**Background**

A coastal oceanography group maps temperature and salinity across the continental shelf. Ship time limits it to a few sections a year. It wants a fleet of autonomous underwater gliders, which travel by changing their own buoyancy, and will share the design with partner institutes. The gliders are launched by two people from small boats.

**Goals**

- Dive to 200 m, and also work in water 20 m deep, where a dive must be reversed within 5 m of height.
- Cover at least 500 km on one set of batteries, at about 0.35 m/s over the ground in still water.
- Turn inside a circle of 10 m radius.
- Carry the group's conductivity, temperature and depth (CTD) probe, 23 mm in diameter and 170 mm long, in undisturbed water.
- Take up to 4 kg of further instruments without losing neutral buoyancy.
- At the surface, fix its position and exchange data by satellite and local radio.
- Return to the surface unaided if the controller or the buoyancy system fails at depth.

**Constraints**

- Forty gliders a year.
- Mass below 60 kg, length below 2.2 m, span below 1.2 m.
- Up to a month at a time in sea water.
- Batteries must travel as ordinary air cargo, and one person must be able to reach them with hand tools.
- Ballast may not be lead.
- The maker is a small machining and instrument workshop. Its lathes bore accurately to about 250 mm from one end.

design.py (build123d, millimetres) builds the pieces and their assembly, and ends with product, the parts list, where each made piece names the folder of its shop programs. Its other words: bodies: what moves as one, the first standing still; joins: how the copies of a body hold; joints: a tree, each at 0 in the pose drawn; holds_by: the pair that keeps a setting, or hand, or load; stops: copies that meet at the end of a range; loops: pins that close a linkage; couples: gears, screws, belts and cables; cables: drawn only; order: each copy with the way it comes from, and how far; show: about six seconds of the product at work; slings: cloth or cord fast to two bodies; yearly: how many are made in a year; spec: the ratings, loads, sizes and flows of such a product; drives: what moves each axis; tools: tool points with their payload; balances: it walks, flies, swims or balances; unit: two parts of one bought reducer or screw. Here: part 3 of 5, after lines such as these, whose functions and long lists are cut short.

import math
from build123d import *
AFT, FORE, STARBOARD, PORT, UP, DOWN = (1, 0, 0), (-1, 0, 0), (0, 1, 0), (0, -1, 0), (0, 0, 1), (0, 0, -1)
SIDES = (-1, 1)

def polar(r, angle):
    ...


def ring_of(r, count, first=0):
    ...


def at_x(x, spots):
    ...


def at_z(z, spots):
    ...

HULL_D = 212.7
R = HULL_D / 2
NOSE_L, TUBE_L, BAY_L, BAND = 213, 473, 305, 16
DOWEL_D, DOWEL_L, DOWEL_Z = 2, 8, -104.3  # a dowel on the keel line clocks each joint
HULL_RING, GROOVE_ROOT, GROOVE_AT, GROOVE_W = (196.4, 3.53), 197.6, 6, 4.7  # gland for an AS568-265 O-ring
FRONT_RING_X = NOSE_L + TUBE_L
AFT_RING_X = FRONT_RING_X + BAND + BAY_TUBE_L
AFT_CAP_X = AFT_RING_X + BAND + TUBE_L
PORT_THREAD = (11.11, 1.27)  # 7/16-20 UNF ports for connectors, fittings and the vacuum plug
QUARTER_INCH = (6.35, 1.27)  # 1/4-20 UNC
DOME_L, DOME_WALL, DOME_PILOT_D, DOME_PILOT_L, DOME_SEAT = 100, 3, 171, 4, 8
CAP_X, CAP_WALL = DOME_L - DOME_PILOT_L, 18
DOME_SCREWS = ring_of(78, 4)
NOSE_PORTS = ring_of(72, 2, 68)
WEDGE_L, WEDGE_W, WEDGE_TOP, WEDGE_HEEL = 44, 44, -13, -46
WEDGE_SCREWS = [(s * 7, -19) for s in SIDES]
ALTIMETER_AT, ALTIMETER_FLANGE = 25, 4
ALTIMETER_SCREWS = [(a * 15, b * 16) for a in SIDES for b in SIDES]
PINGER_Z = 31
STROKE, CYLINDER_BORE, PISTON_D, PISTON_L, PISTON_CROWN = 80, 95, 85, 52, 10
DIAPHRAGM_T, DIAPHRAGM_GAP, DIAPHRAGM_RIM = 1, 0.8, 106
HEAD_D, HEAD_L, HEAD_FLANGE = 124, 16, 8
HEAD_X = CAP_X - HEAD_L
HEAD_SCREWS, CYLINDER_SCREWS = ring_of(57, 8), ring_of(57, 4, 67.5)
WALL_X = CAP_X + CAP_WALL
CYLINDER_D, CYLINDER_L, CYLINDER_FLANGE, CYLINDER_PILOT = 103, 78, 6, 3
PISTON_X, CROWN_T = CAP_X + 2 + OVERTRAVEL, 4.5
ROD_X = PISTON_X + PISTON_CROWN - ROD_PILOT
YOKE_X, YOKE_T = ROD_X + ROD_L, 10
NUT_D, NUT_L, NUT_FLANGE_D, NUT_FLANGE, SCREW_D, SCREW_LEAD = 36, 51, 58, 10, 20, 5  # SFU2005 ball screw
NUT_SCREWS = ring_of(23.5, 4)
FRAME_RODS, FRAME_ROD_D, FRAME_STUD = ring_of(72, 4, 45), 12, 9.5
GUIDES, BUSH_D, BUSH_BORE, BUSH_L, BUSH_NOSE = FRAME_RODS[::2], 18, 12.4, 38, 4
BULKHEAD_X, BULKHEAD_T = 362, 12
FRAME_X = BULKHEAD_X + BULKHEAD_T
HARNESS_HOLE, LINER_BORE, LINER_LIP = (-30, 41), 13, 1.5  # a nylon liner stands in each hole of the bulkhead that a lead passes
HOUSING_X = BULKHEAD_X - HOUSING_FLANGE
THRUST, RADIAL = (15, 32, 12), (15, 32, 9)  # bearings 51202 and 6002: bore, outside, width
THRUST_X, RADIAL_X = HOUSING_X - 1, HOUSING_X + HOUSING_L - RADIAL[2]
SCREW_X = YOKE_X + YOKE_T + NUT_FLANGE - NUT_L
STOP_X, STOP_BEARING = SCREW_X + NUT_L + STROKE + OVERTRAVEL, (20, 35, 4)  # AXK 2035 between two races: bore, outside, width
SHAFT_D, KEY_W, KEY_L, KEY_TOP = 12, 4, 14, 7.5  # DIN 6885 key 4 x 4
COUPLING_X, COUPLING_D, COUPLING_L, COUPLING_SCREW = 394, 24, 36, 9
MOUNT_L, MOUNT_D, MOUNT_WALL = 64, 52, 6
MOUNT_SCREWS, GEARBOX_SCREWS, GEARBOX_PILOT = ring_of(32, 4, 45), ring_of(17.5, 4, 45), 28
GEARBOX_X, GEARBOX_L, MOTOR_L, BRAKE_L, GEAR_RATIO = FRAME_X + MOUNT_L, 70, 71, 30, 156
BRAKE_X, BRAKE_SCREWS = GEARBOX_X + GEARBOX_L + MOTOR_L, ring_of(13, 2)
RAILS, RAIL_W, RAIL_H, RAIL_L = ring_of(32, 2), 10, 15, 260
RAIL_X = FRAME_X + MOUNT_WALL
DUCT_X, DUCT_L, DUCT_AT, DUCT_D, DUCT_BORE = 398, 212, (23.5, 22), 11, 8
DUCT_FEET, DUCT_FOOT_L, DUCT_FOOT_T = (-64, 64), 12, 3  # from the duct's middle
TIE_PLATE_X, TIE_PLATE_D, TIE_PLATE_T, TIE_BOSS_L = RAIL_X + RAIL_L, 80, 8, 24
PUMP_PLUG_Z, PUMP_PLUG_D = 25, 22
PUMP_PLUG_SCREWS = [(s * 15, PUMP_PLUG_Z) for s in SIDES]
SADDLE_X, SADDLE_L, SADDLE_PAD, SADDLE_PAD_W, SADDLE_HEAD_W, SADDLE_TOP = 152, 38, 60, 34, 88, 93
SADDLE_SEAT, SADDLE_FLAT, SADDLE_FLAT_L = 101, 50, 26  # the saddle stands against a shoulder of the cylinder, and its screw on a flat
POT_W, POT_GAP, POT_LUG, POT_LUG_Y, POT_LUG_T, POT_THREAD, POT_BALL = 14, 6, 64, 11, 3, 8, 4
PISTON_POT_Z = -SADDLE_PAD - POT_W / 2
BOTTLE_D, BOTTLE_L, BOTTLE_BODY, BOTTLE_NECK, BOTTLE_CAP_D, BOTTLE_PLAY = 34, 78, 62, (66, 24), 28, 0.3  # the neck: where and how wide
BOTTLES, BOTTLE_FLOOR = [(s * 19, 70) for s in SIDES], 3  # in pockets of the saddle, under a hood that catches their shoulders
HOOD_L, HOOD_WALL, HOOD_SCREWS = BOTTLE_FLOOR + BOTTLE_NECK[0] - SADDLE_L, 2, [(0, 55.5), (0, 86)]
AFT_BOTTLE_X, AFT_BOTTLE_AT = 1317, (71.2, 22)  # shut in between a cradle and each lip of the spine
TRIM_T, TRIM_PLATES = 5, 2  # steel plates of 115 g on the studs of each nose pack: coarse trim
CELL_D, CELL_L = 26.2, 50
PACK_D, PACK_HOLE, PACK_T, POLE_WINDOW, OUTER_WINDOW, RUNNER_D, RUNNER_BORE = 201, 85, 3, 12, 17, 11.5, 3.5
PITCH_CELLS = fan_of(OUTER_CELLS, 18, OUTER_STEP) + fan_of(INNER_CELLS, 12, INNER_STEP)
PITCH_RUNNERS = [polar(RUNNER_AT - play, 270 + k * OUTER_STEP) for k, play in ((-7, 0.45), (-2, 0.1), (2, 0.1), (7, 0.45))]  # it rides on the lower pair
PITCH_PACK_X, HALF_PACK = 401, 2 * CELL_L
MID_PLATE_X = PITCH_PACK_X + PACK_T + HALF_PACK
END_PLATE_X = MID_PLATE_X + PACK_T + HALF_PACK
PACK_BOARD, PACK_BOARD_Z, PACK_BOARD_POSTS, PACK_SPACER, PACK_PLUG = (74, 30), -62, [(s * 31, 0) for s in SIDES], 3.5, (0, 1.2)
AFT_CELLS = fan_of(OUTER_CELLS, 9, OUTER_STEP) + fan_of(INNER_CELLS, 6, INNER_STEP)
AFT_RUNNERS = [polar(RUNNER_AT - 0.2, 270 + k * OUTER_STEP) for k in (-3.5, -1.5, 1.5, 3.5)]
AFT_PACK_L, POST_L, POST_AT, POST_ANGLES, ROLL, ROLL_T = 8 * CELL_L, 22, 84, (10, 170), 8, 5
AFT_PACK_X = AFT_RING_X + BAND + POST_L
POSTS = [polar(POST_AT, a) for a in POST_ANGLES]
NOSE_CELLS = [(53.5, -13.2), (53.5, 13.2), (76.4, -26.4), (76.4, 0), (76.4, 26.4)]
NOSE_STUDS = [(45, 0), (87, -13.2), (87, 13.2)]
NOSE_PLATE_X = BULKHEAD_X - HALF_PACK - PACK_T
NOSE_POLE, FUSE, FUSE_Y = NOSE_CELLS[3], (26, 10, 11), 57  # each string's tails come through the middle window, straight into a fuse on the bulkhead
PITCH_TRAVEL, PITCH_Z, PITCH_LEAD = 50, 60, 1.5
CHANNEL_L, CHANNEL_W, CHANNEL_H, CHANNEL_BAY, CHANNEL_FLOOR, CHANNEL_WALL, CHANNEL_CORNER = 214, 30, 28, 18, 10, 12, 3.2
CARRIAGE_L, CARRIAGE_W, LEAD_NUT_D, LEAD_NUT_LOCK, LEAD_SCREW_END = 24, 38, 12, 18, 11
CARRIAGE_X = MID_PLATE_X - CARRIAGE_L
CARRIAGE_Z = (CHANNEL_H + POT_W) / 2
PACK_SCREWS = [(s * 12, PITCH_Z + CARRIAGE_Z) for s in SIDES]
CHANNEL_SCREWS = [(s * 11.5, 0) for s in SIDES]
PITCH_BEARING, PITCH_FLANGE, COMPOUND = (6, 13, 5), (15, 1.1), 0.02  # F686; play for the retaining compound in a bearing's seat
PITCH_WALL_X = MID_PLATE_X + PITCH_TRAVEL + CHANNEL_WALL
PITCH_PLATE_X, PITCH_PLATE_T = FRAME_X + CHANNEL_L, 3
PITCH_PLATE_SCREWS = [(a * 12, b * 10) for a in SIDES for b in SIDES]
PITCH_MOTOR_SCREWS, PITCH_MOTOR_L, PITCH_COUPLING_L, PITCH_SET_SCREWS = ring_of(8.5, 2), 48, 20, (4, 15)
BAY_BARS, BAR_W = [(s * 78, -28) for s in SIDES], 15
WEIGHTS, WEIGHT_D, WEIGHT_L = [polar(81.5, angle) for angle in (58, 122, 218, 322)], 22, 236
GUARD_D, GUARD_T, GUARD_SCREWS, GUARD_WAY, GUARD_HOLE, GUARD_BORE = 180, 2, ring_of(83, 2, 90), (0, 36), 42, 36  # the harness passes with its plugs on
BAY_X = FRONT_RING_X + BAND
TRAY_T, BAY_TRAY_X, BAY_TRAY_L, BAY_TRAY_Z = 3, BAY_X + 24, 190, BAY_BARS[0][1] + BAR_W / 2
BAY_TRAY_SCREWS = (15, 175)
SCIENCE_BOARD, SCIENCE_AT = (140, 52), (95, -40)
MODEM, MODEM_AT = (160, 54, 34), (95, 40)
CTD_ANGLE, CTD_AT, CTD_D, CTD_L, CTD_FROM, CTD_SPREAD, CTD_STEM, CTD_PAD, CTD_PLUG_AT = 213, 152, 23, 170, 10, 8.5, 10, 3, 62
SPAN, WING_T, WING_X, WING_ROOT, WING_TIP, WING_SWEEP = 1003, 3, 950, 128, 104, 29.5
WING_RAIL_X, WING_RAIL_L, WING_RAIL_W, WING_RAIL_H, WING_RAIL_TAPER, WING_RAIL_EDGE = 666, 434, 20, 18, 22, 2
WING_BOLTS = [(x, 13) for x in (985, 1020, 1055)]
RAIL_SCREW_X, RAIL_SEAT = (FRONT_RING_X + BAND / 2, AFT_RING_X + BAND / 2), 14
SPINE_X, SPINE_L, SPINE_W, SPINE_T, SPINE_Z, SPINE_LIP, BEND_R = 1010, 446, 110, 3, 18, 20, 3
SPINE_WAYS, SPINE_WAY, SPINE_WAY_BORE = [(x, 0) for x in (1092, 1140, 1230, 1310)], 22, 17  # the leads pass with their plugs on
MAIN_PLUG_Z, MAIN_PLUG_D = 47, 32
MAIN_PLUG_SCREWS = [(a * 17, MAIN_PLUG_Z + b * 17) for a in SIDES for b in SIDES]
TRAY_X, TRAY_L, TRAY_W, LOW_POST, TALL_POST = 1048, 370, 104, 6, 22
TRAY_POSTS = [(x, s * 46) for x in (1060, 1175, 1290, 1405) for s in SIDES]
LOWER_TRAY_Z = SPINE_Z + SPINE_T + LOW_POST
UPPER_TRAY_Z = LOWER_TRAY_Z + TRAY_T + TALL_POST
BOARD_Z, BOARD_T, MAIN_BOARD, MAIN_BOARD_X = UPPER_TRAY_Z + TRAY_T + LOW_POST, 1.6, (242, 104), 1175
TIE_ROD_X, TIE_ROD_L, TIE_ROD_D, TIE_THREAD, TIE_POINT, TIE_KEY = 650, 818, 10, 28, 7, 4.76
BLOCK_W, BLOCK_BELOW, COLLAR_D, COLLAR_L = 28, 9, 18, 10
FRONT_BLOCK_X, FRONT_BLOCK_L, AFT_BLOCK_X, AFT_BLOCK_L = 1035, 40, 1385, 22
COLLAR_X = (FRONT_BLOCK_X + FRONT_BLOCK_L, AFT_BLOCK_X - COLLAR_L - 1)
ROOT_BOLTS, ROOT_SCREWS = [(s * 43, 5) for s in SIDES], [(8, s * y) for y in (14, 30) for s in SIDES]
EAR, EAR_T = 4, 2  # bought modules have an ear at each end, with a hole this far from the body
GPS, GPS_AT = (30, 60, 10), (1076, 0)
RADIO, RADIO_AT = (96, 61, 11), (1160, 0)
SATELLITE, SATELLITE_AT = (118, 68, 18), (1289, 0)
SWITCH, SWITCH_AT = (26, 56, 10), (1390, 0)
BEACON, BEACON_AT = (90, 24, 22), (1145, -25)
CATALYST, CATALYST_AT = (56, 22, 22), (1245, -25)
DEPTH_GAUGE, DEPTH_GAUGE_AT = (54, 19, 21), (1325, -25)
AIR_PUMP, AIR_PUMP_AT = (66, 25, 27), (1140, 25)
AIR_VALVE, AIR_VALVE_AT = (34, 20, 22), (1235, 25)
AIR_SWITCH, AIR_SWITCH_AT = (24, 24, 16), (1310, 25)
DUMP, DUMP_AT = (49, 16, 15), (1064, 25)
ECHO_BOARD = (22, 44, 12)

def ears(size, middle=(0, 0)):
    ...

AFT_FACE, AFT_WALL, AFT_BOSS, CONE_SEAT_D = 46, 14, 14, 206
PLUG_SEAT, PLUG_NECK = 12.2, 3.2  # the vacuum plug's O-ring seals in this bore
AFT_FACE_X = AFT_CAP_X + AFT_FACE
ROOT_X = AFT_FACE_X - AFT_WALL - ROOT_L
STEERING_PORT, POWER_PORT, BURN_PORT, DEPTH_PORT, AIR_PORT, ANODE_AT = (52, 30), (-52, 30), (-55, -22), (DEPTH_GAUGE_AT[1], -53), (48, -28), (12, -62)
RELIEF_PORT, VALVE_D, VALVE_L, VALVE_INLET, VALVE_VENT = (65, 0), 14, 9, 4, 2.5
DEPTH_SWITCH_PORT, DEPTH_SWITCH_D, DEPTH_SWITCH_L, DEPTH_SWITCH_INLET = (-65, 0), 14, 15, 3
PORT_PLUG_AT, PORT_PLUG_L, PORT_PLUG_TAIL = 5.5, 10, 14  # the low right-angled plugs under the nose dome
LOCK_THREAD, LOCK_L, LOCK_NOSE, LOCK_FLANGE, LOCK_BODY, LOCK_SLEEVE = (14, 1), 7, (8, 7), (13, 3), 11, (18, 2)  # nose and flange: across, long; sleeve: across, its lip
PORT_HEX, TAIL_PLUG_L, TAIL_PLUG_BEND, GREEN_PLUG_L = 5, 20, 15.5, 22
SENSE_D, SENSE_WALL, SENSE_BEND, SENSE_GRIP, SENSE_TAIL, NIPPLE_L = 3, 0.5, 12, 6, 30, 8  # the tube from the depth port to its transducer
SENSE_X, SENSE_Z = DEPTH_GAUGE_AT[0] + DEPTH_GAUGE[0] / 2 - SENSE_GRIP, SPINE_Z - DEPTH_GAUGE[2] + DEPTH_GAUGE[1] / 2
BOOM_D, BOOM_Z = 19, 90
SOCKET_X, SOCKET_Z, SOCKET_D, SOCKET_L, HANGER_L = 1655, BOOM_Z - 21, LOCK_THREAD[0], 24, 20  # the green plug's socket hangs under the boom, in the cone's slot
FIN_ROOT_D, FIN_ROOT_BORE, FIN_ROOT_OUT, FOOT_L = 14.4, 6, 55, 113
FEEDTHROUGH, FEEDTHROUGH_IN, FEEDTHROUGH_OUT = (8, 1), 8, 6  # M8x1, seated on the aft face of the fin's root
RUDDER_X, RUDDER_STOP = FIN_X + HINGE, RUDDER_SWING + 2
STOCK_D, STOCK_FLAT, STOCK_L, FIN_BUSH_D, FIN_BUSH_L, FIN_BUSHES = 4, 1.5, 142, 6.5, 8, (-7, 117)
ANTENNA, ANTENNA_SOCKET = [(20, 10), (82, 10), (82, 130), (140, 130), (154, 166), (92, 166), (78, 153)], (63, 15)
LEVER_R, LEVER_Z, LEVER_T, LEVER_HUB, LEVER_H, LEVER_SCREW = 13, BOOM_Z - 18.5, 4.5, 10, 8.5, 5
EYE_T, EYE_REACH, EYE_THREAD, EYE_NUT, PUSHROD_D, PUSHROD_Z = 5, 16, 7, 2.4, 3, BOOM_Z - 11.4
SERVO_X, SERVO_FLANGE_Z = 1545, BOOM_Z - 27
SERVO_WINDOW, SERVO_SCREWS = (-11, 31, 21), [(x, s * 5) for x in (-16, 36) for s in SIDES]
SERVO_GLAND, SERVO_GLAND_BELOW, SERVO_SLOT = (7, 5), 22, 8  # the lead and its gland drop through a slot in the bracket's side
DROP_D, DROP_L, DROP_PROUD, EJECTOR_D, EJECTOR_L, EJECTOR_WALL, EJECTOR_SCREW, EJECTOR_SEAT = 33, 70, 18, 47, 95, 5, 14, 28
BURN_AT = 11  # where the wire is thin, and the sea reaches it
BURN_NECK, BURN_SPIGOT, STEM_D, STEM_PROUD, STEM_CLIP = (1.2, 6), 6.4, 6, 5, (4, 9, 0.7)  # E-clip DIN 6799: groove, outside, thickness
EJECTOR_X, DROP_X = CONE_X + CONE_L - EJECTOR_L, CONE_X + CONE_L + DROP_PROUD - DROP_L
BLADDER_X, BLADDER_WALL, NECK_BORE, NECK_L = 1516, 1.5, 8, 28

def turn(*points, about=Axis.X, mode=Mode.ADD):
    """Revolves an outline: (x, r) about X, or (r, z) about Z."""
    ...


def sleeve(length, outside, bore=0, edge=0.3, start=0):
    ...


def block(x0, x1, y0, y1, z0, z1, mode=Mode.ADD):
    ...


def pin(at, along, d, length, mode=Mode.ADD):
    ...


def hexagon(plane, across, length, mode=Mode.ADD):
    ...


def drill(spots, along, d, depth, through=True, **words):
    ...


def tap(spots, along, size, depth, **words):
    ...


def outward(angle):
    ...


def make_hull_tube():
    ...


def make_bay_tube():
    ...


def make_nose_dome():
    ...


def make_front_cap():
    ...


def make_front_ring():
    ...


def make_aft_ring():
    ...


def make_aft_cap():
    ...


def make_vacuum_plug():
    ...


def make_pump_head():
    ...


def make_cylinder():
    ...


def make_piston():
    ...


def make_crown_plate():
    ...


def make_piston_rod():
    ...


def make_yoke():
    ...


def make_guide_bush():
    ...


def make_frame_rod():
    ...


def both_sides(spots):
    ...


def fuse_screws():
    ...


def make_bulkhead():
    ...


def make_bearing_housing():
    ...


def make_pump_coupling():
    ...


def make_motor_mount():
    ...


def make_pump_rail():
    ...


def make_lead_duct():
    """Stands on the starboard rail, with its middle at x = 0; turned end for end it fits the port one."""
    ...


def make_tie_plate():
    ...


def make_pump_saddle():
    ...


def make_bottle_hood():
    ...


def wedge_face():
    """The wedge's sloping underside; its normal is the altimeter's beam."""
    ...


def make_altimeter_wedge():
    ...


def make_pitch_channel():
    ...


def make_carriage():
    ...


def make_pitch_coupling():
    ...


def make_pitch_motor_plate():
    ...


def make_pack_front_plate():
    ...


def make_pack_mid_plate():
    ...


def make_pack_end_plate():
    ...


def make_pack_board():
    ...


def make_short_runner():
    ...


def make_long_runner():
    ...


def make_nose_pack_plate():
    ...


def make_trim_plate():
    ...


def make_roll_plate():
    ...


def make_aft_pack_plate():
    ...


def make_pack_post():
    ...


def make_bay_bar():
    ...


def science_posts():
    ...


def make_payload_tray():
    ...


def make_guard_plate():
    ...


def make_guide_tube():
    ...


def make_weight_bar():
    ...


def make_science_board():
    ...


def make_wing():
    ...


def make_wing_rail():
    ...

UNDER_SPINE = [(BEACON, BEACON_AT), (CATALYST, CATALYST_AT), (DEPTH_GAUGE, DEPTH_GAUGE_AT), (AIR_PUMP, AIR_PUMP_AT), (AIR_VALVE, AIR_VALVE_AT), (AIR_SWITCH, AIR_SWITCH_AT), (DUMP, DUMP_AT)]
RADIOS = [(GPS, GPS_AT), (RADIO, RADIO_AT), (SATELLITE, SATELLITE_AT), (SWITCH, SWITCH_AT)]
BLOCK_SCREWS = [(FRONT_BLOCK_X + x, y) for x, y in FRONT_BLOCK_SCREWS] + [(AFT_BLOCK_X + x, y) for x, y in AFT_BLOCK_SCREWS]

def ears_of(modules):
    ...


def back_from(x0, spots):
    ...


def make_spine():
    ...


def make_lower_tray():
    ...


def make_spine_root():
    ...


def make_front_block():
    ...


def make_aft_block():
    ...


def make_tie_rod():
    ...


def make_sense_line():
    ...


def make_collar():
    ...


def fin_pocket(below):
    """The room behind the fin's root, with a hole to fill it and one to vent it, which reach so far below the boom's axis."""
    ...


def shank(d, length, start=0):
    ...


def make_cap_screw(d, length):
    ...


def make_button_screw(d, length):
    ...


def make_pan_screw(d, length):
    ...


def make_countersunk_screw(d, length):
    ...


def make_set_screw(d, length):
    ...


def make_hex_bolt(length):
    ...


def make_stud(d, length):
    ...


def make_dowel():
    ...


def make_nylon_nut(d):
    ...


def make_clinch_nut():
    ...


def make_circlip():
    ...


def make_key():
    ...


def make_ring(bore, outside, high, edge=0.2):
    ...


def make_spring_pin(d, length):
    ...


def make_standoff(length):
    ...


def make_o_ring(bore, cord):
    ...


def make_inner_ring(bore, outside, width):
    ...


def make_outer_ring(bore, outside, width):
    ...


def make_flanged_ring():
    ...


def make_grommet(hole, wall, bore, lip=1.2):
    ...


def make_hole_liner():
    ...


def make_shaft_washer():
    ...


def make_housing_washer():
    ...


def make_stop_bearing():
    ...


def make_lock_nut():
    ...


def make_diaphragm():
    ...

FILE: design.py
def make_ball_screw():
    stop, collar, journal, end = STOP_X + STOP_BEARING[2] - SCREW_X, STOP_BEARING[1] / 2, THRUST_X - SCREW_X, COUPLING_X - SCREW_X
    with BuildPart() as screw:
        turn((0, 0), (0, SCREW_D / 2, 1), (stop, SCREW_D / 2), (stop, collar, 0.3), (journal - 2, collar), (journal, THRUST[1] / 2 - 1), (journal, THRUST[0] / 2), (end, THRUST[0] / 2, 0.4), (end, SHAFT_D / 2), (end + 18, SHAFT_D / 2, 0.5), (end + 18, 0))
        add(Pos(end + 2, 0, 0) * make_key(), mode=Mode.SUBTRACT)
    return screw.part


def make_ball_nut():
    with BuildPart() as nut:
        sleeve(NUT_L, NUT_D, SCREW_D + 0.1, 0.5)
        with BuildSketch(Plane.YZ.offset(NUT_L)):
            Circle(NUT_FLANGE_D / 2)
            Rectangle(NUT_FLANGE_D, 44, rotation=45, mode=Mode.INTERSECT)
            Circle(NUT_D / 2 - 1, mode=Mode.SUBTRACT)
        extrude(amount=-NUT_FLANGE)
        drill(at_x(NUT_L, NUT_SCREWS + ring_of(23.5, 2, 45)), FORE, 6.6, NUT_FLANGE - 1)
    return nut.part


def make_pump_gearmotor():
    end = GEARBOX_L + MOTOR_L
    with BuildPart() as case:
        turn((-2, 6.1), (-2, GEARBOX_PILOT / 2), (0, GEARBOX_PILOT / 2), (0, 21, 0.5), (GEARBOX_L, 21, 1), (GEARBOX_L, 17.5), (end, 17.5, 0.5), (end, 2.1), (end - 10, 2.1), (end - 10, 11), (GEARBOX_L + 8, 11), (GEARBOX_L + 8, 6.1),
             (24.1, 6.1), (24.1, 15.1), (15.9, 15.1), (15.9, 6.1))
        tap(at_x(0, GEARBOX_SCREWS), AFT, 4, 8)
        tap(at_x(end, BRAKE_SCREWS), FORE, 3, 6)
    return case.part


def make_gearbox_shaft():
    with BuildPart() as shaft:
        sleeve(65, SHAFT_D, edge=0.5, start=-25)
        sleeve(8, 30, start=16)
        add(Pos(-23, 0, 0) * make_key())
    return shaft.part


def make_pump_rotor():
    end = GEARBOX_L + MOTOR_L
    with BuildPart() as rotor:
        turn((40.5, 0), (40.5, 3), (GEARBOX_L + 9, 3), (GEARBOX_L + 9, 10.6), (end - 11, 10.6), (end - 11, 2), (end + 20, 2), (end + 20, 0))
    return rotor.part


def make_pump_brake():
    with BuildPart() as brake:
        turn((0, 2.1), (0, 20, 0.5), (BRAKE_L - 4, 20, 0.5), (BRAKE_L - 4, 18), (BRAKE_L, 18, 0.5), (BRAKE_L, 2.1))
        drill(at_x(0, BRAKE_SCREWS), AFT, 3.4, BRAKE_L)
    return brake.part


def make_lead_screw():
    length, seat = PITCH_WALL_X - FRAME_X, PITCH_BEARING[2]
    with BuildPart() as screw:
        turn((-LEAD_SCREW_END, 0), (-LEAD_SCREW_END, 3, 0.5), (seat, 3), (seat, 4, 0.3), (length - seat, 4, 0.3), (length - seat, 3), (length + 7, 3, 0.5), (length + 7, 0))
    return screw.part


def make_lead_nut():
    with BuildPart() as nut:
        sleeve(CARRIAGE_L - 4, LEAD_NUT_D, 8.1, start=2)
    return nut.part


def make_pitch_gearmotor():
    with BuildPart() as case:
        turn((-2.5, 2.05), (-2.5, 3.5), (0, 3.5), (0, 12.5, 0.4), (21, 12.5), (21, 12.2), (PITCH_MOTOR_L, 12.2, 1), (PITCH_MOTOR_L, 0), (10, 0), (10, 2.05))
        tap(at_x(0, PITCH_MOTOR_SCREWS), AFT, 3, 6)
    return case.part


def make_pitch_motor_shaft():
    with BuildPart() as shaft:
        sleeve(23, 4, start=-13.5)
        block(-13.5, -4, -2, 2, 1.5, 2, Mode.SUBTRACT)
    return shaft.part


def make_pot_body(stroke):
    length, half = stroke + 28, POT_W / 2
    with BuildPart() as body:
        block(-length, 0, -half, half, -half, half)
        block(-POT_LUG - 5, -POT_LUG + 5, -POT_LUG_Y - 4, POT_LUG_Y + 4, -half, POT_LUG_T - half)
        pin((0, 0, 0), FORE, 4.1, length - 6, Mode.SUBTRACT)
        drill([(-POT_LUG, s * POT_LUG_Y, -half) for s in SIDES], UP, 3.4, POT_LUG_T)
    return body.part


def make_pot_rod(stroke):
    with BuildPart() as rod:
        sleeve(stroke + 20 + POT_GAP + POT_THREAD, 4, start=-stroke - 20)
        sleeve(POT_BALL, 8, start=POT_GAP - POT_BALL)  # a ball coupling keeps side loads off the rod
    return rod.part


def make_cell_stick(cells):
    joints = [point for k in range(1, cells) for point in ((k * CELL_L - 1, CELL_D / 2), (k * CELL_L, CELL_D / 2 - 1), (k * CELL_L + 1, CELL_D / 2))]
    with BuildPart() as stick:
        turn((0, 0), (0, CELL_D / 2, 1), *joints, (cells * CELL_L, CELL_D / 2, 1), (cells * CELL_L, 0))
    return stick.part


def make_ballast_bottle():
    neck_at, neck_d = BOTTLE_NECK
    with BuildPart() as bottle:
        turn((0, 0), (0, BOTTLE_D / 2, 2), (BOTTLE_BODY, BOTTLE_D / 2), (neck_at, neck_d / 2), (neck_at, BOTTLE_CAP_D / 2), (BOTTLE_L, BOTTLE_CAP_D / 2, 1), (BOTTLE_L, 0))
    return bottle.part


def make_module(size, round_body=False):
    """A bought unit with a mounting ear at each end."""
    length, width, height = size
    with BuildPart() as module:
        if round_body:
            pin((-length / 2, 0, height - width / 2), AFT, width, length)
            block(-length / 2, length / 2, -width / 4, width / 4, 0, height / 2)
        else:
            Box(length, width, height, align=(Align.CENTER, Align.CENTER, Align.MIN))
            chamfer(module.edges().group_by(Axis.Z)[-1], 1)
        block(-length / 2 - 2 * EAR, length / 2 + 2 * EAR, -5, 5, 0, EAR_T)
        drill(at_z(0, ears(size)), UP, 3.4, EAR_T)
    return module.part


def make_round_connector(d, screws, behind):
    """A panel receptacle with its plug mated; the panel's face is at x = 0."""
    reach = max(abs(y) for y, _ in screws) + 3.5, max(d / 2 + 1, max(abs(z) for _, z in screws) + 3.5)
    with BuildPart() as connector:
        turn((-behind, 0), (-behind, d / 2, 0.5), (8, d / 2), (8, d / 2 + 0.6), (16, d / 2 + 0.6, 0.5), (16, d / 2 - 3), (22, 7), (22, 0))
        with BuildSketch(Plane.YZ):
            RectangleRounded(2 * reach[0], 2 * reach[1], 3.4)
        extrude(amount=2.5)
        drill(at_x(0, screws), AFT, 3.4, 2.5)
    return connector.part


def make_feedthrough():
    with BuildPart() as feedthrough:
        sleeve(FEEDTHROUGH_IN, FEEDTHROUGH[0], start=-FEEDTHROUGH_IN)
        hexagon(Plane.YZ, 12, FEEDTHROUGH_OUT - 2)
        pin((0, 0, 0), AFT, 4, FEEDTHROUGH_OUT)
    return feedthrough.part


def make_fin_potting():
    with BuildPart() as potting:
        add(fin_pocket(BOOM_D / 2 - 0.2))
        add(Pos(FIN_ROOT_OUT, 0, 0) * make_feedthrough(), mode=Mode.SUBTRACT)
        with BuildSketch(Plane.XZ):
            Polygon(*ANTENNA, align=None)
        extrude(amount=BOARD_T / 2, both=True, mode=Mode.SUBTRACT)
        x, z = ANTENNA_SOCKET
        block(x - 3, x + 15, -BOARD_T / 2 - 1.5, 0, z - 2.5, z + 2.5, Mode.SUBTRACT)
    return potting.part


def port_body():
    turn((-AFT_WALL, 0), (-AFT_WALL, PORT_THREAD[0] / 2, 0.6), (0, PORT_THREAD[0] / 2), (0, 0))
    hexagon(Plane.YZ, 16, PORT_HEX)


def make_bulkhead_connector():
    with BuildPart() as connector:
        port_body()
        sleeve(7, 10, start=PORT_HEX)
    return connector.part


def make_port_plug():
    with BuildPart() as plug:
        sleeve(PORT_PLUG_L, 13, edge=1)
        pin((PORT_PLUG_L / 2, 0, 0), STARBOARD, 7, PORT_PLUG_TAIL)
        pin((0, 0, 0), AFT, 9.7, 12 - PORT_PLUG_AT, Mode.SUBTRACT)
    return plug.part


def threaded_socket(start, end):
    """A shell whose last part is threaded for a locking sleeve, and the nose that its plug grips."""
    shell, (across, long) = LOCK_THREAD[0] / 2, LOCK_NOSE
    turn((start, 0), (start, shell), (end, shell, 0.3), (end, across / 2), (end + long, across / 2, 0.5), (end + long, 0))


def flanged_plug(length):
    (across, long), nose, body = LOCK_FLANGE, LOCK_NOSE[0] / 2 - 0.15, LOCK_BODY / 2
    turn((0, nose), (0, across / 2), (long, across / 2), (long, body), (length, body, 1), (length, 0), (LOCK_NOSE[1], 0), (LOCK_NOSE[1], nose))

def make_tail_connector():
    with BuildPart() as connector:
        port_body()
        threaded_socket(PORT_HEX, PORT_HEX + LOCK_L)
    return connector.part


def make_tail_plug():
    with BuildPart() as plug:
        flanged_plug(TAIL_PLUG_L)
        pin((TAIL_PLUG_BEND, 0, 0), STARBOARD, 7, PORT_PLUG_TAIL)
    return plug.part


def make_locking_sleeve():
    (across, lip), mouth, flange = LOCK_SLEEVE, 1 - LOCK_L, LOCK_FLANGE[1]
    with BuildPart() as lock:
        turn((mouth, LOCK_THREAD[0] / 2), (mouth, across / 2, 0.4), (flange + lip, across / 2, 0.8), (flange + lip, LOCK_BODY / 2 + 0.2), (flange, LOCK_BODY / 2 + 0.2), (flange, LOCK_THREAD[0] / 2))
        for y, z in ring_of(across / 2 + 0.5, 12):
            pin((mouth, y, z), AFT, 2, flange + lip - mouth, Mode.SUBTRACT)
    return lock.part


def make_plug_socket():
    with BuildPart() as socket:
        threaded_socket(0, SOCKET_L + LOCK_L)
    return socket.part


def make_green_plug():
    with BuildPart() as plug:
        flanged_plug(GREEN_PLUG_L)
    return plug.part


def make_tube_fitting():
    crest = NECK_BORE / 2 + 0.03
    with BuildPart() as fitting:
        port_body()
        barbs = [point for x in (12, 21) for point in ((x - 2, crest), (x, crest - 0.5), (x, crest))]
        turn((PORT_HEX, 0), (PORT_HEX, crest), *barbs, (26, crest, 1), (26, 0))
        pin((-AFT_WALL, 0, 0), FORE, 5, NIPPLE_L)
        pin((-AFT_WALL - NIPPLE_L, 0, 0), AFT, SENSE_D, 50, Mode.SUBTRACT)
    return fitting.part


def make_relief_valve():
    with BuildPart() as valve:
        port_body()
        sleeve(VALVE_L, VALVE_D, edge=1, start=PORT_HEX)
        pin((-AFT_WALL, 0, 0), AFT, VALVE_INLET, AFT_WALL, Mode.SUBTRACT)  # the poppet and its spring lie between this inlet and the vents
        pin((PORT_HEX + VALVE_L / 2, 0, -VALVE_D / 2), UP, VALVE_VENT, VALVE_D, Mode.SUBTRACT)
    return valve.part


def make_depth_switch():
    with BuildPart() as switch:
        port_body()
        sleeve(DEPTH_SWITCH_L, DEPTH_SWITCH_D, edge=1, start=PORT_HEX)
        pin((PORT_HEX + DEPTH_SWITCH_L, 0, 0), FORE, DEPTH_SWITCH_INLET, 6, Mode.SUBTRACT)  # the sea's way to its diaphragm
    return switch.part


def make_depth_transducer():
    with BuildPart() as transducer:
        add(make_module(DEPTH_GAUGE, True))
        pin((DEPTH_GAUGE[0] / 2, 0, SPINE_Z - SENSE_Z), FORE, SENSE_D, SENSE_GRIP + 2, Mode.SUBTRACT)
    return transducer.part


def make_anode():
    with BuildPart() as anode:
        sleeve(25, 19, edge=1)
        pin((0, 0, 0), FORE, 6, 6)
    return anode.part


def make_pinger():
    with BuildPart() as pinger:
        turn((-24, 0), (-24, 18, 4), (0, 18, 0.5), (0, 3), (5.5, 3, 0.5), (5.5, 0))
    return pinger.part


def make_altimeter():
    with BuildPart() as altimeter:
        with BuildSketch():
            RectangleRounded(40, 42, 4)
        extrude(amount=ALTIMETER_FLANGE)
        turn((0, 0), (16, 0), (16, 16, 1.5), (0, 16), about=Axis.Z)
        drill(at_z(0, ALTIMETER_SCREWS), UP, 4.5, ALTIMETER_FLANGE)
    return altimeter.part


def make_ctd():
    """Stands along +y from the hull's axis, with its stem at x = 0."""
    with BuildPart() as ctd:
        turn((-BAND / 2, R), (BAND / 2, R), (BAND / 2, R + CTD_PAD), (-BAND / 2, R + CTD_PAD))
        block(-BAND, BAND, 0, HULL_D, -22, 22, Mode.INTERSECT)
        with BuildSketch():
            Polygon((-BAND / 2, R + 1), (BAND / 2, R + 1), (CTD_FROM + 30, CTD_AT - 8), (CTD_FROM + 2, CTD_AT - 8), align=None)
        extrude(amount=5, both=True)
        pin((CTD_FROM, CTD_AT, 0), AFT, CTD_D, CTD_L)
        pin((CTD_FROM + 36, CTD_AT, 0), AFT, CTD_D - 3, CTD_L - 42, Mode.SUBTRACT)
        with BuildSketch(Plane.XY):
            with Locations([(CTD_FROM + x, CTD_AT) for x in (60, 97, 134)]):
                SlotOverall(30, 11)
        extrude(amount=CTD_D, both=True, mode=Mode.SUBTRACT)
        pin((CTD_FROM + 30, CTD_AT, 0), AFT, 9, CTD_L - 32)  # the conductivity cell, inside its guard
        pin((CTD_FROM, CTD_AT, 0), AFT, 4, CTD_L, Mode.SUBTRACT)
        pin((0, R + 1, 0), PORT, CTD_STEM - 0.06, 9)
        pin((0, R - 8, 0), PORT, 7.6, 2)
        pin((0, R - 10, 0), PORT, CTD_STEM - 0.06, 24)
        pin((0, CTD_PLUG_AT, 0), STARBOARD, 7, 12)  # its lead's plug passes the port
        for s in SIDES:
            drill([(0, *polar(R + CTD_PAD, s * CTD_SPREAD))], outward(180 + s * CTD_SPREAD), 4.5, CTD_PAD)
    return ctd.part


def make_lifting_eye():
    with BuildPart() as eye:
        turn(*shank(6, 8), (6.5, 0), (6.5, 3), (4, 5), (0, 5), about=Axis.Z)
        with Locations((0, 0, 12.5)):
            Torus(8, 2.5, rotation=(90, 0, 0))
    return eye.part


def make_servo():
    x0, x1, width = SERVO_WINDOW
    with BuildPart() as case:
        block(x0, x1, -width / 2, width / 2, -35, 7.5)
        fillet(case.edges().filter_by(Axis.Z), 2)
        block(x0 - 9, x1 + 9, -width / 2, width / 2, 0, 3)
        pin((0, width / 2, -SERVO_GLAND_BELOW), STARBOARD, *SERVO_GLAND)
        pin((0, 0, 7.5), DOWN, STOCK_D + 0.1, 12, Mode.SUBTRACT)
        drill(at_z(0, SERVO_SCREWS), UP, 3.4, 3)
    return case.part


def make_servo_shaft():
    top = LEVER_Z + LEVER_H - SERVO_FLANGE_Z
    with BuildPart() as shaft:
        pin((0, 0, -4), UP, STOCK_D, top + 4)
        block(-STOCK_D, STOCK_D, -STOCK_D, -STOCK_FLAT, top - LEVER_H, top, Mode.SUBTRACT)
    return shaft.part


def make_rod_eye():
    with BuildPart() as eye:
        pin((0, 0, -EYE_T / 2), UP, 8, EYE_T)
        pin((0, 0, 0), AFT, EYE_T - 0.1, EYE_REACH)
        pin((0, 0, -EYE_T), UP, 4.1, 2 * EYE_T, Mode.SUBTRACT)
        pin((EYE_REACH, 0, 0), FORE, PUSHROD_D, EYE_THREAD + 2, Mode.SUBTRACT)
    return eye.part


def make_link_screw():
    with BuildPart() as screw:
        turn(*shank(3, 4), (2, 0), (2, EYE_T + 0.2), (3, EYE_T + 0.2), (3, EYE_T + 2, 0.3), (0, EYE_T + 2), about=Axis.Z)
        hexagon(Plane.XY.offset(EYE_T + 2), 2, -1.5, Mode.SUBTRACT)
    return screw.part


def wire_anchor():
    """The wire's end behind its neck, with the head round which the stem is moulded."""
    start = BURN_AT + BURN_NECK[1] / 2
    return [(start, BURN_NECK[0] / 2), (start + 12, BURN_NECK[0] / 2), (start + 12, 1.5), (start + 14, 1.5), (start + 14, 0)]


def make_burn_wire():
    bare = BURN_AT - BURN_NECK[1] / 2
    with BuildPart() as link:
        turn((-12, 0), (-12, 5, 1), (0, 5), (0, BURN_SPIGOT / 2), (EJECTOR_WALL, BURN_SPIGOT / 2, 0.5), (EJECTOR_WALL, 2), (bare, 2), (bare, BURN_NECK[0] / 2), *wire_anchor()[1:])
    return link.part


def make_release_stem():
    # Plastic: weight and spring touch no live metal, and the neck is the only anode
    anchor, face, (groove, _, thickness) = wire_anchor(), DROP_X + DROP_L - EJECTOR_X, STEM_CLIP
    with BuildPart() as stem:
        turn(*reversed(anchor), (anchor[0][0], STEM_D / 2, 1), (face - 0.05, STEM_D / 2), (face - 0.05, groove / 2), (face + thickness, groove / 2), (face + thickness, STEM_D / 2),
             (face + STEM_PROUD, STEM_D / 2, 1), (face + STEM_PROUD, 0))
    return stem.part


# ================================================================ Assembly

HULL = Pos(0, 0, R) * Rot(0, 0, 90)


def on(x, y=0, z=0, roll=0):
    return HULL * Pos(x, y, z) * Rot(roll, 0, 0)


def facing(spot, way):
    """The place of a part whose +z (a screw's head) looks that way."""
    return HULL * Plane(spot, z_dir=way).location


def each(spots, way, part):
    return [facing(spot, way) * part for spot in spots]


def along(x, spots, part):
    return [on(x, y, z) * part for y, z in spots]


def radial(x, r, angles, part):
    return [facing((x, *polar(r, angle)), outward(angle)) * part for angle in angles]


TURNED = Rot(0, 0, 180)
JOINTS = [(NOSE_L, 1), (FRONT_RING_X, -1), (BAY_X, 1), (AFT_RING_X, -1), (AFT_RING_X + BAND, 1), (AFT_CAP_X, -1)]  # each spigot's shoulder, and the way it points
SPIGOTS = ("Front cap", "Front ring", "Front ring", "Aft ring", "Aft ring", "Aft cap")
NOSE_TAILS = [math.degrees(math.atan2(z, y)) - 90 for y, z in NOSE_PORTS]
AFT_PORTS = [STEERING_PORT, POWER_PORT, BURN_PORT]
SADDLE_MIDDLE = (SADDLE_X + SADDLE_L / 2, 0)
TRIM_X = NOSE_PLATE_X - TRIM_PLATES * TRIM_T
DUCT_MIDDLE, CRADLE_MIDDLE = DUCT_X + DUCT_L / 2, AFT_BOTTLE_X + BOTTLE_L / 2
GREEN_PLUG_X = SOCKET_X + SOCKET_L + LOCK_L
LOWER_DECK, UPPER_DECK, BAY_DECK = LOWER_TRAY_Z + TRAY_T, UPPER_TRAY_Z + TRAY_T, BAY_TRAY_Z + TRAY_T
SCIENCE_SPOTS = back_from(-BAY_TRAY_X, science_posts())
LINKS = (SERVO_X, RUDDER_X)
GUARDS = (FRONT_RING_X - GUARD_T, AFT_RING_X + BAND)
PACK_FACES = [Plane((END_PLATE_X + PACK_T, 0, PACK_BOARD_Z), STARBOARD, AFT), Plane((AFT_PACK_X, 0, PACK_BOARD_Z), PORT, FORE)]


if __name__ == "__main__":
    altimeter_face = on(HEAD_X) * wedge_face().location
    short_stick, m3_nut, m4_nut, m3x5, m3x6, m3x8 = make_cell_stick(2), make_nylon_nut(3), make_nylon_nut(4), make_pan_screw(3, 5), make_pan_screw(3, 6), make_cap_screw(3, 8)
    bottle, lock, low_post, pan_m3x8 = make_ballast_bottle(), make_locking_sleeve(), make_standoff(LOW_POST), make_pan_screw(3, 8)
    pitch_bearings = [facing((FRAME_X, 0, PITCH_Z), AFT), facing((PITCH_WALL_X, 0, PITCH_Z), FORE)]
    pack_faces = [HULL * face.location for face in PACK_FACES]
    tube, wing, wing_rail, guard = make_hull_tube(), make_wing(), make_wing_rail(), make_guard_plate()
    assembly = Compound(children=[
        on(0) * make_nose_dome(),  # Nose dome-1
        on(CAP_X) * make_front_cap(),  # Front cap-1
        *[place * tube for place in (on(NOSE_L), on(AFT_CAP_X) * TURNED)],  # Hull tube
        on(FRONT_RING_X) * make_front_ring(),  # Front ring-1
        on(BAY_X) * make_bay_tube(),  # Bay tube-1
        on(AFT_RING_X) * make_aft_ring(),  # Aft ring-1
        on(AFT_CAP_X) * make_aft_cap(),  # Aft cap-1
        *each([(x + way * (GROOVE_AT + GROOVE_W / 2), 0, 0) for x, way in JOINTS], AFT, make_o_ring(*HULL_RING)),  # Hull seal
        *each([(x - DOWEL_L / 2, 0, DOWEL_Z) for x, _ in JOINTS], AFT, make_dowel()),  # Hull dowel
        on(AFT_FACE_X + AFT_BOSS) * make_vacuum_plug(),  # Vacuum plug-1
        facing((AFT_FACE_X + AFT_BOSS - PLUG_NECK + 1, 0, 0), AFT) * make_o_ring(8.9, 1.8),  # Plug seal-1
        *[on(x + BAND / 2, 0, R) * make_lifting_eye() for x in (FRONT_RING_X, AFT_RING_X, AFT_CAP_X)],  # Lifting eye
        *each(at_x(CAP_X - DOME_SEAT, DOME_SCREWS), FORE, make_cap_screw(3, 16)),  # Dome screw
        *[on(CAP_X, y, z) * TURNED * make_bulkhead_connector() for y, z in NOSE_PORTS],  # Bulkhead connector
        *[on(CAP_X - PORT_PLUG_AT, y, z, tail + 180) * TURNED * make_port_plug() for (y, z), tail in zip(NOSE_PORTS, NOSE_TAILS)],  # Port plug
        on(HEAD_X, 0, PINGER_Z) * make_pinger(),  # Pinger transducer-1
        on(HEAD_X) * make_altimeter_wedge(),  # Altimeter wedge-1
        *each(at_x(HEAD_X - WEDGE_L, WEDGE_SCREWS), FORE, make_cap_screw(4, 50)),  # Wedge screw
        altimeter_face * make_altimeter(),  # Altimeter-1
        *[altimeter_face * Pos(x, y, ALTIMETER_FLANGE) * make_cap_screw(4, 12) for x, y in ALTIMETER_SCREWS],  # Altimeter screw
        on(HEAD_X) * make_pump_head(),  # Pump head-1
        *each(at_x(HEAD_X + HEAD_FLANGE, HEAD_SCREWS), FORE, make_cap_screw(4, 16)),  # Head screw
        on(CAP_X) * make_diaphragm(),  # Rolling diaphragm-1
        on(WALL_X) * make_cylinder(),  # Cylinder-1
        *each(at_x(WALL_X + CYLINDER_FLANGE, CYLINDER_SCREWS), AFT, make_cap_screw(4, 14)),  # Cylinder screw
        on(PISTON_X - DIAPHRAGM_GAP) * make_crown_plate(),  # Crown plate-1
        on(PISTON_X) * make_piston(),  # Piston-1
        on(ROD_X) * make_piston_rod(),  # Piston rod-1
        on(YOKE_X) * make_yoke(),  # Yoke-1
        *along(YOKE_X, GUIDES, make_guide_bush()),  # Guide bush
        *along(YOKE_X, GUIDES, make_circlip()),  # Bush circlip
        on(SCREW_X) * make_ball_nut(),  # Ball nut-1
        *each(at_x(SCREW_X + NUT_L, NUT_SCREWS), AFT, make_cap_screw(6, 30)),  # Nut screw
        on(SCREW_X) * make_ball_screw(),  # Ball screw-1
        on(STOP_X) * make_stop_bearing(),  # Stop bearing-1
        *along(WALL_X, FRAME_RODS, make_frame_rod()),  # Frame rod
        on(BULKHEAD_X) * make_bulkhead(),  # Bulkhead-1
        *each(at_x(FRAME_X, FRAME_RODS), AFT, make_cap_screw(8, 25)),  # Frame screw
        *along(FRAME_X, [HARNESS_HOLE, *both_sides([NOSE_POLE])], make_hole_liner()),  # Hole liner
        *[on(FRAME_X, s * FUSE_Y) * Rot(0, 90, 0) * make_module(FUSE) for s in SIDES],  # String fuse
        *each(at_x(FRAME_X + EAR_T, fuse_screws()), AFT, pan_m3x8),  # Fuse screw
        on(HOUSING_X) * make_bearing_housing(),  # Bearing housing-1
        on(THRUST_X) * make_shaft_washer(),  # Thrust shaft washer-1
        on(THRUST_X) * make_housing_washer(),  # Thrust housing washer-1
        facing((RADIAL_X, 0, 0), AFT) * make_inner_ring(*RADIAL),  # Screw bearing inner-1
        facing((RADIAL_X, 0, 0), AFT) * make_outer_ring(*RADIAL),  # Screw bearing outer-1
        on(RADIAL_X + RADIAL[2]) * make_lock_nut(),  # Lock nut-1
        on(COUPLING_X + 2) * make_key(),  # Coupling key-1
        on(COUPLING_X) * make_pump_coupling(),  # Pump coupling-1
        facing((COUPLING_X + COUPLING_SCREW, 0, SHAFT_D / 2 + 6), UP) * make_set_screw(4, 6),  # Coupling screw-1
        on(FRAME_X) * make_motor_mount(),  # Motor mount-1
        *each(at_x(RAIL_X, MOUNT_SCREWS), AFT, make_cap_screw(5, 25)),  # Mount screw
        on(GEARBOX_X) * make_pump_gearmotor(),  # Pump gearmotor-1
        on(GEARBOX_X) * make_gearbox_shaft(),  # Gearbox shaft-1
        on(GEARBOX_X) * make_pump_rotor(),  # Pump rotor-1
        *each(at_x(GEARBOX_X - MOUNT_WALL, GEARBOX_SCREWS), FORE, make_cap_screw(4, 12)),  # Gearbox screw
        on(BRAKE_X) * make_pump_brake(),  # Pump brake-1
        *each(at_x(BRAKE_X + BRAKE_L, BRAKE_SCREWS), AFT, make_cap_screw(3, 35)),  # Brake screw
        *along(RAIL_X, RAILS, make_pump_rail()),  # Pump rail
        *each(at_x(FRAME_X, RAILS), FORE, make_countersunk_screw(5, 16)),  # Pump rail screw
        *[place * make_lead_duct() for place in (on(DUCT_MIDDLE) * TURNED, on(DUCT_MIDDLE))],  # Lead duct
        *each([(DUCT_MIDDLE + x, y, RAIL_H / 2 + DUCT_FOOT_T) for y, _ in RAILS for x in DUCT_FEET], UP, pan_m3x8),  # Duct screw
        on(TIE_PLATE_X) * make_tie_plate(),  # Tie plate-1
        *each(at_x(TIE_PLATE_X + TIE_PLATE_T, RAILS), AFT, make_cap_screw(5, 18)),  # Tie plate screw
        on(TIE_PLATE_X + TIE_PLATE_T, 0, PUMP_PLUG_Z) * make_round_connector(PUMP_PLUG_D, [(y, 0) for y, _ in PUMP_PLUG_SCREWS], 10),  # Pump connector-1
        *each(at_x(TIE_PLATE_X + TIE_PLATE_T + 2.5, PUMP_PLUG_SCREWS), AFT, m3x8),  # Pump connector screw
        on(SADDLE_X) * make_pump_saddle(),  # Pump saddle-1
        *radial(SADDLE_MIDDLE[0], SADDLE_FLAT + 10, [0], make_set_screw(4, 10)),  # Saddle screw
        *along(SADDLE_X + BOTTLE_FLOOR, BOTTLES, bottle),  # Ballast bottle
        on(SADDLE_X + SADDLE_L) * make_bottle_hood(),  # Bottle hood-1
        *each(at_x(SADDLE_X + SADDLE_L + HOOD_L, HOOD_SCREWS), AFT, make_cap_screw(4, 45)),  # Bottle screw
        on(SADDLE_MIDDLE[0], -SADDLE_PAD, 0, 90) * make_module(ECHO_BOARD),  # Altimeter electronics-1
        *each([(x, -SADDLE_PAD - EAR_T, 0) for x, _ in ears(ECHO_BOARD, SADDLE_MIDDLE)], PORT, m3x8),  # Altimeter electronics screw
        on(YOKE_X - POT_GAP, 0, PISTON_POT_Z, 180) * make_pot_body(STROKE),  # Piston pot-1
        on(YOKE_X - POT_GAP, 0, PISTON_POT_Z) * make_pot_rod(STROKE),  # Piston pot rod-1
        *each([(YOKE_X - POT_GAP - POT_LUG, s * POT_LUG_Y, -SADDLE_PAD - POT_LUG_T) for s in SIDES], DOWN, make_cap_screw(3, 10)),  # Piston pot screw
        *along(NOSE_PLATE_X + PACK_T, both_sides(NOSE_CELLS), short_stick),  # Nose cell stick
        *[on(NOSE_PLATE_X, roll=roll) * make_nose_pack_plate() for roll in (0, 180)],  # Nose pack plate
        *[on(TRIM_X + k * TRIM_T, roll=roll) * make_trim_plate() for k in range(TRIM_PLATES) for roll in (0, 180)],  # Trim plate
        *each(at_x(TRIM_X - 6, both_sides(NOSE_STUDS)), FORE, make_stud(4, 128)),  # Nose pack stud
        *each(at_x(TRIM_X, both_sides(NOSE_STUDS)), FORE, m4_nut),  # Nose pack nut
        on(FRAME_X, 0, PITCH_Z) * make_pitch_channel(),  # Pitch channel-1
        *each([(BULKHEAD_X, y, PITCH_Z) for y, _ in CHANNEL_SCREWS], FORE, make_cap_screw(4, 20)),  # Channel screw
        on(FRAME_X, 0, PITCH_Z) * make_lead_screw(),  # Lead screw-1
        *[seat * make_inner_ring(*PITCH_BEARING) for seat in pitch_bearings],  # Pitch bearing inner
        *[seat * make_flanged_ring() for seat in pitch_bearings],  # Pitch bearing outer
        facing((FRAME_X, 0, PITCH_Z), FORE) * make_ring(6.1, 8, 2),  # Lead screw spacer-1
        facing((FRAME_X - 2, 0, PITCH_Z), FORE) * make_nylon_nut(6),  # Lead screw nut-1
        on(PITCH_WALL_X, 0, PITCH_Z) * make_pitch_coupling(),  # Pitch coupling-1
        *each([(PITCH_WALL_X + x, 0, PITCH_Z + flat + 4) for x, flat in zip(PITCH_SET_SCREWS, (3, 1.5))], UP, make_set_screw(3, 4)),  # Pitch coupling screw
        on(PITCH_PLATE_X, 0, PITCH_Z) * make_pitch_motor_plate(),  # Pitch motor plate-1
        *each([(PITCH_PLATE_X + PITCH_PLATE_T, y, PITCH_Z + z) for y, z in PITCH_PLATE_SCREWS], AFT, make_cap_screw(3, 10)),  # Pitch plate screw
        on(PITCH_PLATE_X + PITCH_PLATE_T, 0, PITCH_Z) * make_pitch_gearmotor(),  # Pitch gearmotor-1
        on(PITCH_PLATE_X + PITCH_PLATE_T, 0, PITCH_Z) * make_pitch_motor_shaft(),  # Pitch motor shaft-1
        *each([(PITCH_PLATE_X, y, PITCH_Z + z) for y, z in PITCH_MOTOR_SCREWS], FORE, make_countersunk_screw(3, 8)),  # Pitch motor screw
        on(CARRIAGE_X, 0, PITCH_Z) * make_carriage(),  # Carriage-1
        on(CARRIAGE_X, 0, PITCH_Z) * make_lead_nut(),  # Lead nut-1
        facing((CARRIAGE_X + LEAD_NUT_LOCK, 0, PITCH_Z + LEAD_NUT_D / 2 + 12), UP) * make_set_screw(4, 12),  # Lead nut screw-1
        on(CARRIAGE_X - POT_GAP, 0, PITCH_Z + CARRIAGE_Z) * make_pot_body(PITCH_TRAVEL),  # Pitch pot-1
        on(CARRIAGE_X - POT_GAP, 0, PITCH_Z + CARRIAGE_Z) * make_pot_rod(PITCH_TRAVEL),  # Pitch pot rod-1
        *each([(CARRIAGE_X - POT_GAP - POT_LUG, s * POT_LUG_Y, PITCH_Z + CHANNEL_H / 2 + POT_LUG_T) for s in SIDES], UP, m3x8),  # Pitch pot screw
        on(PITCH_PACK_X) * make_pack_front_plate(),  # Pack front plate-1
        on(MID_PLATE_X) * make_pack_mid_plate(),  # Pack mid plate-1
        on(END_PLATE_X) * make_pack_end_plate(),  # Pack end plate-1
        *[copy for x in (PITCH_PACK_X, MID_PLATE_X) for copy in along(x + PACK_T, PITCH_CELLS, short_stick)],  # Pitch cell stick
        *[copy for x in (PITCH_PACK_X, MID_PLATE_X) for copy in along(x + PACK_T, PITCH_RUNNERS, make_short_runner())],  # Short runner
        *each(at_x(PITCH_PACK_X + 214, PITCH_RUNNERS), AFT, make_stud(3, 214)),  # Pitch pack stud
        *each(at_x(END_PLATE_X + PACK_T, PITCH_RUNNERS), AFT, m3_nut),  # Pitch pack nut
        *[face * Pos(x, y) * make_ring(3.2, 6, PACK_SPACER) for face in pack_faces for x, y in PACK_BOARD_POSTS],  # Pack spacer
        *[face * Pos(0, 0, PACK_SPACER) * make_pack_board() for face in pack_faces],  # Pack board
        *[face * Pos(x, y, PACK_SPACER + BOARD_T) * pan_m3x8 for face in pack_faces for x, y in PACK_BOARD_POSTS],  # Pack board screw
        *each(at_x(MID_PLATE_X + PACK_T, PACK_SCREWS), AFT, make_cap_screw(5, 16)),  # Pack screw
        *along(BAY_X, BAY_BARS, make_bay_bar()),  # Bay bar
        *each(at_x(FRONT_RING_X, BAY_BARS), FORE, make_cap_screw(8, 30)),  # Bar screw
        *each(at_x(AFT_RING_X + BAND, BAY_BARS), AFT, make_hex_bolt(30)),  # Bay bolt
        on(BAY_TRAY_X, 0, BAY_TRAY_Z) * make_payload_tray(),  # Payload tray-1
        *each([(BAY_TRAY_X + x, y, BAY_DECK) for x in BAY_TRAY_SCREWS for y, _ in BAY_BARS], UP, make_pan_screw(4, 8)),  # Payload tray screw
        on(BAY_TRAY_X + MODEM_AT[0], MODEM_AT[1], BAY_DECK) * make_module(MODEM),  # Acoustic modem-1
        *each(at_z(BAY_DECK + EAR_T, back_from(-BAY_TRAY_X, ears(MODEM, MODEM_AT))), UP, m3x5),  # Modem screw
        *each(at_z(BAY_DECK, SCIENCE_SPOTS), UP, low_post),  # Science standoff
        on(BAY_TRAY_X + SCIENCE_AT[0], SCIENCE_AT[1], BAY_DECK + LOW_POST) * make_science_board(),  # Science board-1
        *each(at_z(BAY_DECK + LOW_POST + BOARD_T, SCIENCE_SPOTS), UP, m3x5),  # Science board screw
        *along(AFT_RING_X - WEIGHT_L, WEIGHTS, make_weight_bar()),  # Weight bar
        *each(at_x(AFT_RING_X + BAND, WEIGHTS), AFT, make_cap_screw(6, 30)),  # Weight screw
        *[on(x) * guard for x in GUARDS],  # Guard plate
        *each([(x, *GUARD_WAY) for x in GUARDS], AFT, make_grommet(GUARD_HOLE, GUARD_T, GUARD_BORE)),  # Guard grommet
        *each(at_x(FRONT_RING_X - GUARD_T, GUARD_SCREWS), FORE, make_pan_screw(4, 8)),  # Guard screw
        *each(at_x(AFT_RING_X + BAND + GUARD_T, GUARD_SCREWS), AFT, make_pan_screw(4, 8)),  # Guard screw
        on(FRONT_RING_X) * make_guide_tube(),  # Guide tube-1
        on(RAIL_SCREW_X[0], roll=CTD_ANGLE) * make_ctd(),  # CTD-1
        *radial(RAIL_SCREW_X[0], R - 9, [CTD_ANGLE], make_o_ring(7.2, 1.5)),  # CTD seal
        *radial(RAIL_SCREW_X[0], R + CTD_PAD, [CTD_ANGLE + s * CTD_SPREAD for s in SIDES], make_cap_screw(4, 10)),  # CTD screw
        *[on(WING_RAIL_X, roll=roll) * Pos(0, R, 0) * wing_rail for roll in (180, 0)],  # Wing rail
        *[copy for angle in (180, 0) for x in RAIL_SCREW_X for copy in radial(x, R + RAIL_SEAT, [angle], make_cap_screw(5, 25))],  # Wing rail screw

        *[on(WING_X, roll=roll) * Pos(0, R, 0) * wing for roll in (180, 0)],  # Wing
        *each([(x, s * (R + y), WING_RAIL_H / 2) for s in SIDES for x, y in WING_BOLTS], UP, make_button_screw(4, 25)),  # Wing bolt
        *each([(x, s * (R + y), -WING_RAIL_H / 2) for s in SIDES for x, y in WING_BOLTS], DOWN, m4_nut),  # Wing nut
        *along(AFT_RING_X + BAND, POSTS, make_pack_post()),  # Pack post
        on(AFT_PACK_X) * make_roll_plate(),  # Roll plate-1
        *along(AFT_PACK_X + ROLL_T, AFT_CELLS, make_cell_stick(8)),  # Aft cell stick
        *along(AFT_PACK_X + ROLL_T, AFT_RUNNERS, make_long_runner()),  # Long runner
        on(AFT_PACK_X + ROLL_T + AFT_PACK_L) * make_aft_pack_plate(),  # Aft pack plate-1
        *each(at_x(AFT_PACK_X + 413, AFT_RUNNERS), AFT, make_stud(3, 413)),  # Aft pack stud
        *each(at_x(AFT_PACK_X + ROLL_T + AFT_PACK_L + PACK_T, AFT_RUNNERS), AFT, m3_nut),  # Aft pack nut
        *each(at_x(AFT_PACK_X + ROLL_T, POSTS), AFT, make_ring(6.6, 14, 1.6)),  # Roll washer
        *each(at_x(AFT_PACK_X + ROLL_T + 1.6, POSTS), AFT, make_cap_screw(QUARTER_INCH[0], 15.9)),  # Roll screw
        on(ROOT_X) * make_spine_root(),  # Spine root-1
        *each(at_x(ROOT_X + 6, ROOT_BOLTS), FORE, make_cap_screw(6, 20)),  # Root bolt
        on(SPINE_X, 0, SPINE_Z) * make_spine(),  # Spine-1
        *each(at_z(SPINE_Z, SPINE_WAYS), UP, make_grommet(SPINE_WAY, SPINE_T, SPINE_WAY_BORE)),  # Spine grommet
        *each(at_z(SPINE_Z + SPINE_T, back_from(-ROOT_X, ROOT_SCREWS)), UP, make_cap_screw(5, 12)),  # Spine screw
        on(SPINE_X, 0, MAIN_PLUG_Z) * TURNED * make_round_connector(MAIN_PLUG_D, [(y, z - MAIN_PLUG_Z) for y, z in MAIN_PLUG_SCREWS], 10),  # Main connector-1
        *each(at_x(SPINE_X - 2.5, MAIN_PLUG_SCREWS), FORE, m3x6),  # Main connector screw
        on(TIE_ROD_X) * make_tie_rod(),  # Tie rod-1
        *[on(x) * make_collar() for x in COLLAR_X],  # Collar
        *each([(x + COLLAR_L / 2, -8, 0) for x in COLLAR_X], STARBOARD, make_spring_pin(3, 16)),  # Collar pin
        on(FRONT_BLOCK_X) * make_front_block(),  # Front block-1
        on(AFT_BLOCK_X) * make_aft_block(),  # Aft block-1
        *each(at_z(SPINE_Z + SPINE_T, BLOCK_SCREWS), UP, make_clinch_nut()),  # Block nut
        *each(at_z(-BLOCK_BELOW, BLOCK_SCREWS), DOWN, make_pan_screw(4, 35)),  # Block screw
        on(*BEACON_AT, SPINE_Z, 180) * make_module(BEACON),  # Locator beacon-1
        on(*CATALYST_AT, SPINE_Z, 180) * make_module(CATALYST, True),  # Catalyst-1
        on(*DEPTH_GAUGE_AT, SPINE_Z, 180) * make_depth_transducer(),  # Depth transducer-1
        on(SENSE_X, DEPTH_PORT[0], SENSE_Z) * make_sense_line(),  # Sense line-1
        on(*AIR_PUMP_AT, SPINE_Z, 180) * make_module(AIR_PUMP, True),  # Air pump-1
        on(*AIR_VALVE_AT, SPINE_Z, 180) * make_module(AIR_VALVE),  # Air valve-1
        on(*AIR_SWITCH_AT, SPINE_Z, 180) * make_module(AIR_SWITCH),  # Pressure switch-1
        on(*DUMP_AT, SPINE_Z, 180) * make_module(DUMP),  # Dump resistor-1
        *each(at_z(SPINE_Z - EAR_T, ears_of(UNDER_SPINE)), DOWN, m3x5),  # Spine module screw
        *each(at_z(SPINE_Z + SPINE_T, TRAY_POSTS), UP, low_post),  # Lower standoff
        on(TRAY_X, 0, LOWER_TRAY_Z) * make_lower_tray(),  # Lower tray-1
        on(*GPS_AT, LOWER_DECK) * make_module(GPS),  # GPS receiver-1
        on(*RADIO_AT, LOWER_DECK) * make_module(RADIO),  # Radio modem-1
        on(*SATELLITE_AT, LOWER_DECK) * make_module(SATELLITE),  # Satellite modem-1
        on(*SWITCH_AT, LOWER_DECK) * make_module(SWITCH),  # Antenna amplifier-1
        *each(at_z(LOWER_DECK + EAR_T, ears_of(RADIOS)), UP, m3x5),  # Radio screw
        *each(at_z(LOWER_DECK, TRAY_POSTS), UP, make_standoff(TALL_POST)),  # Tall standoff
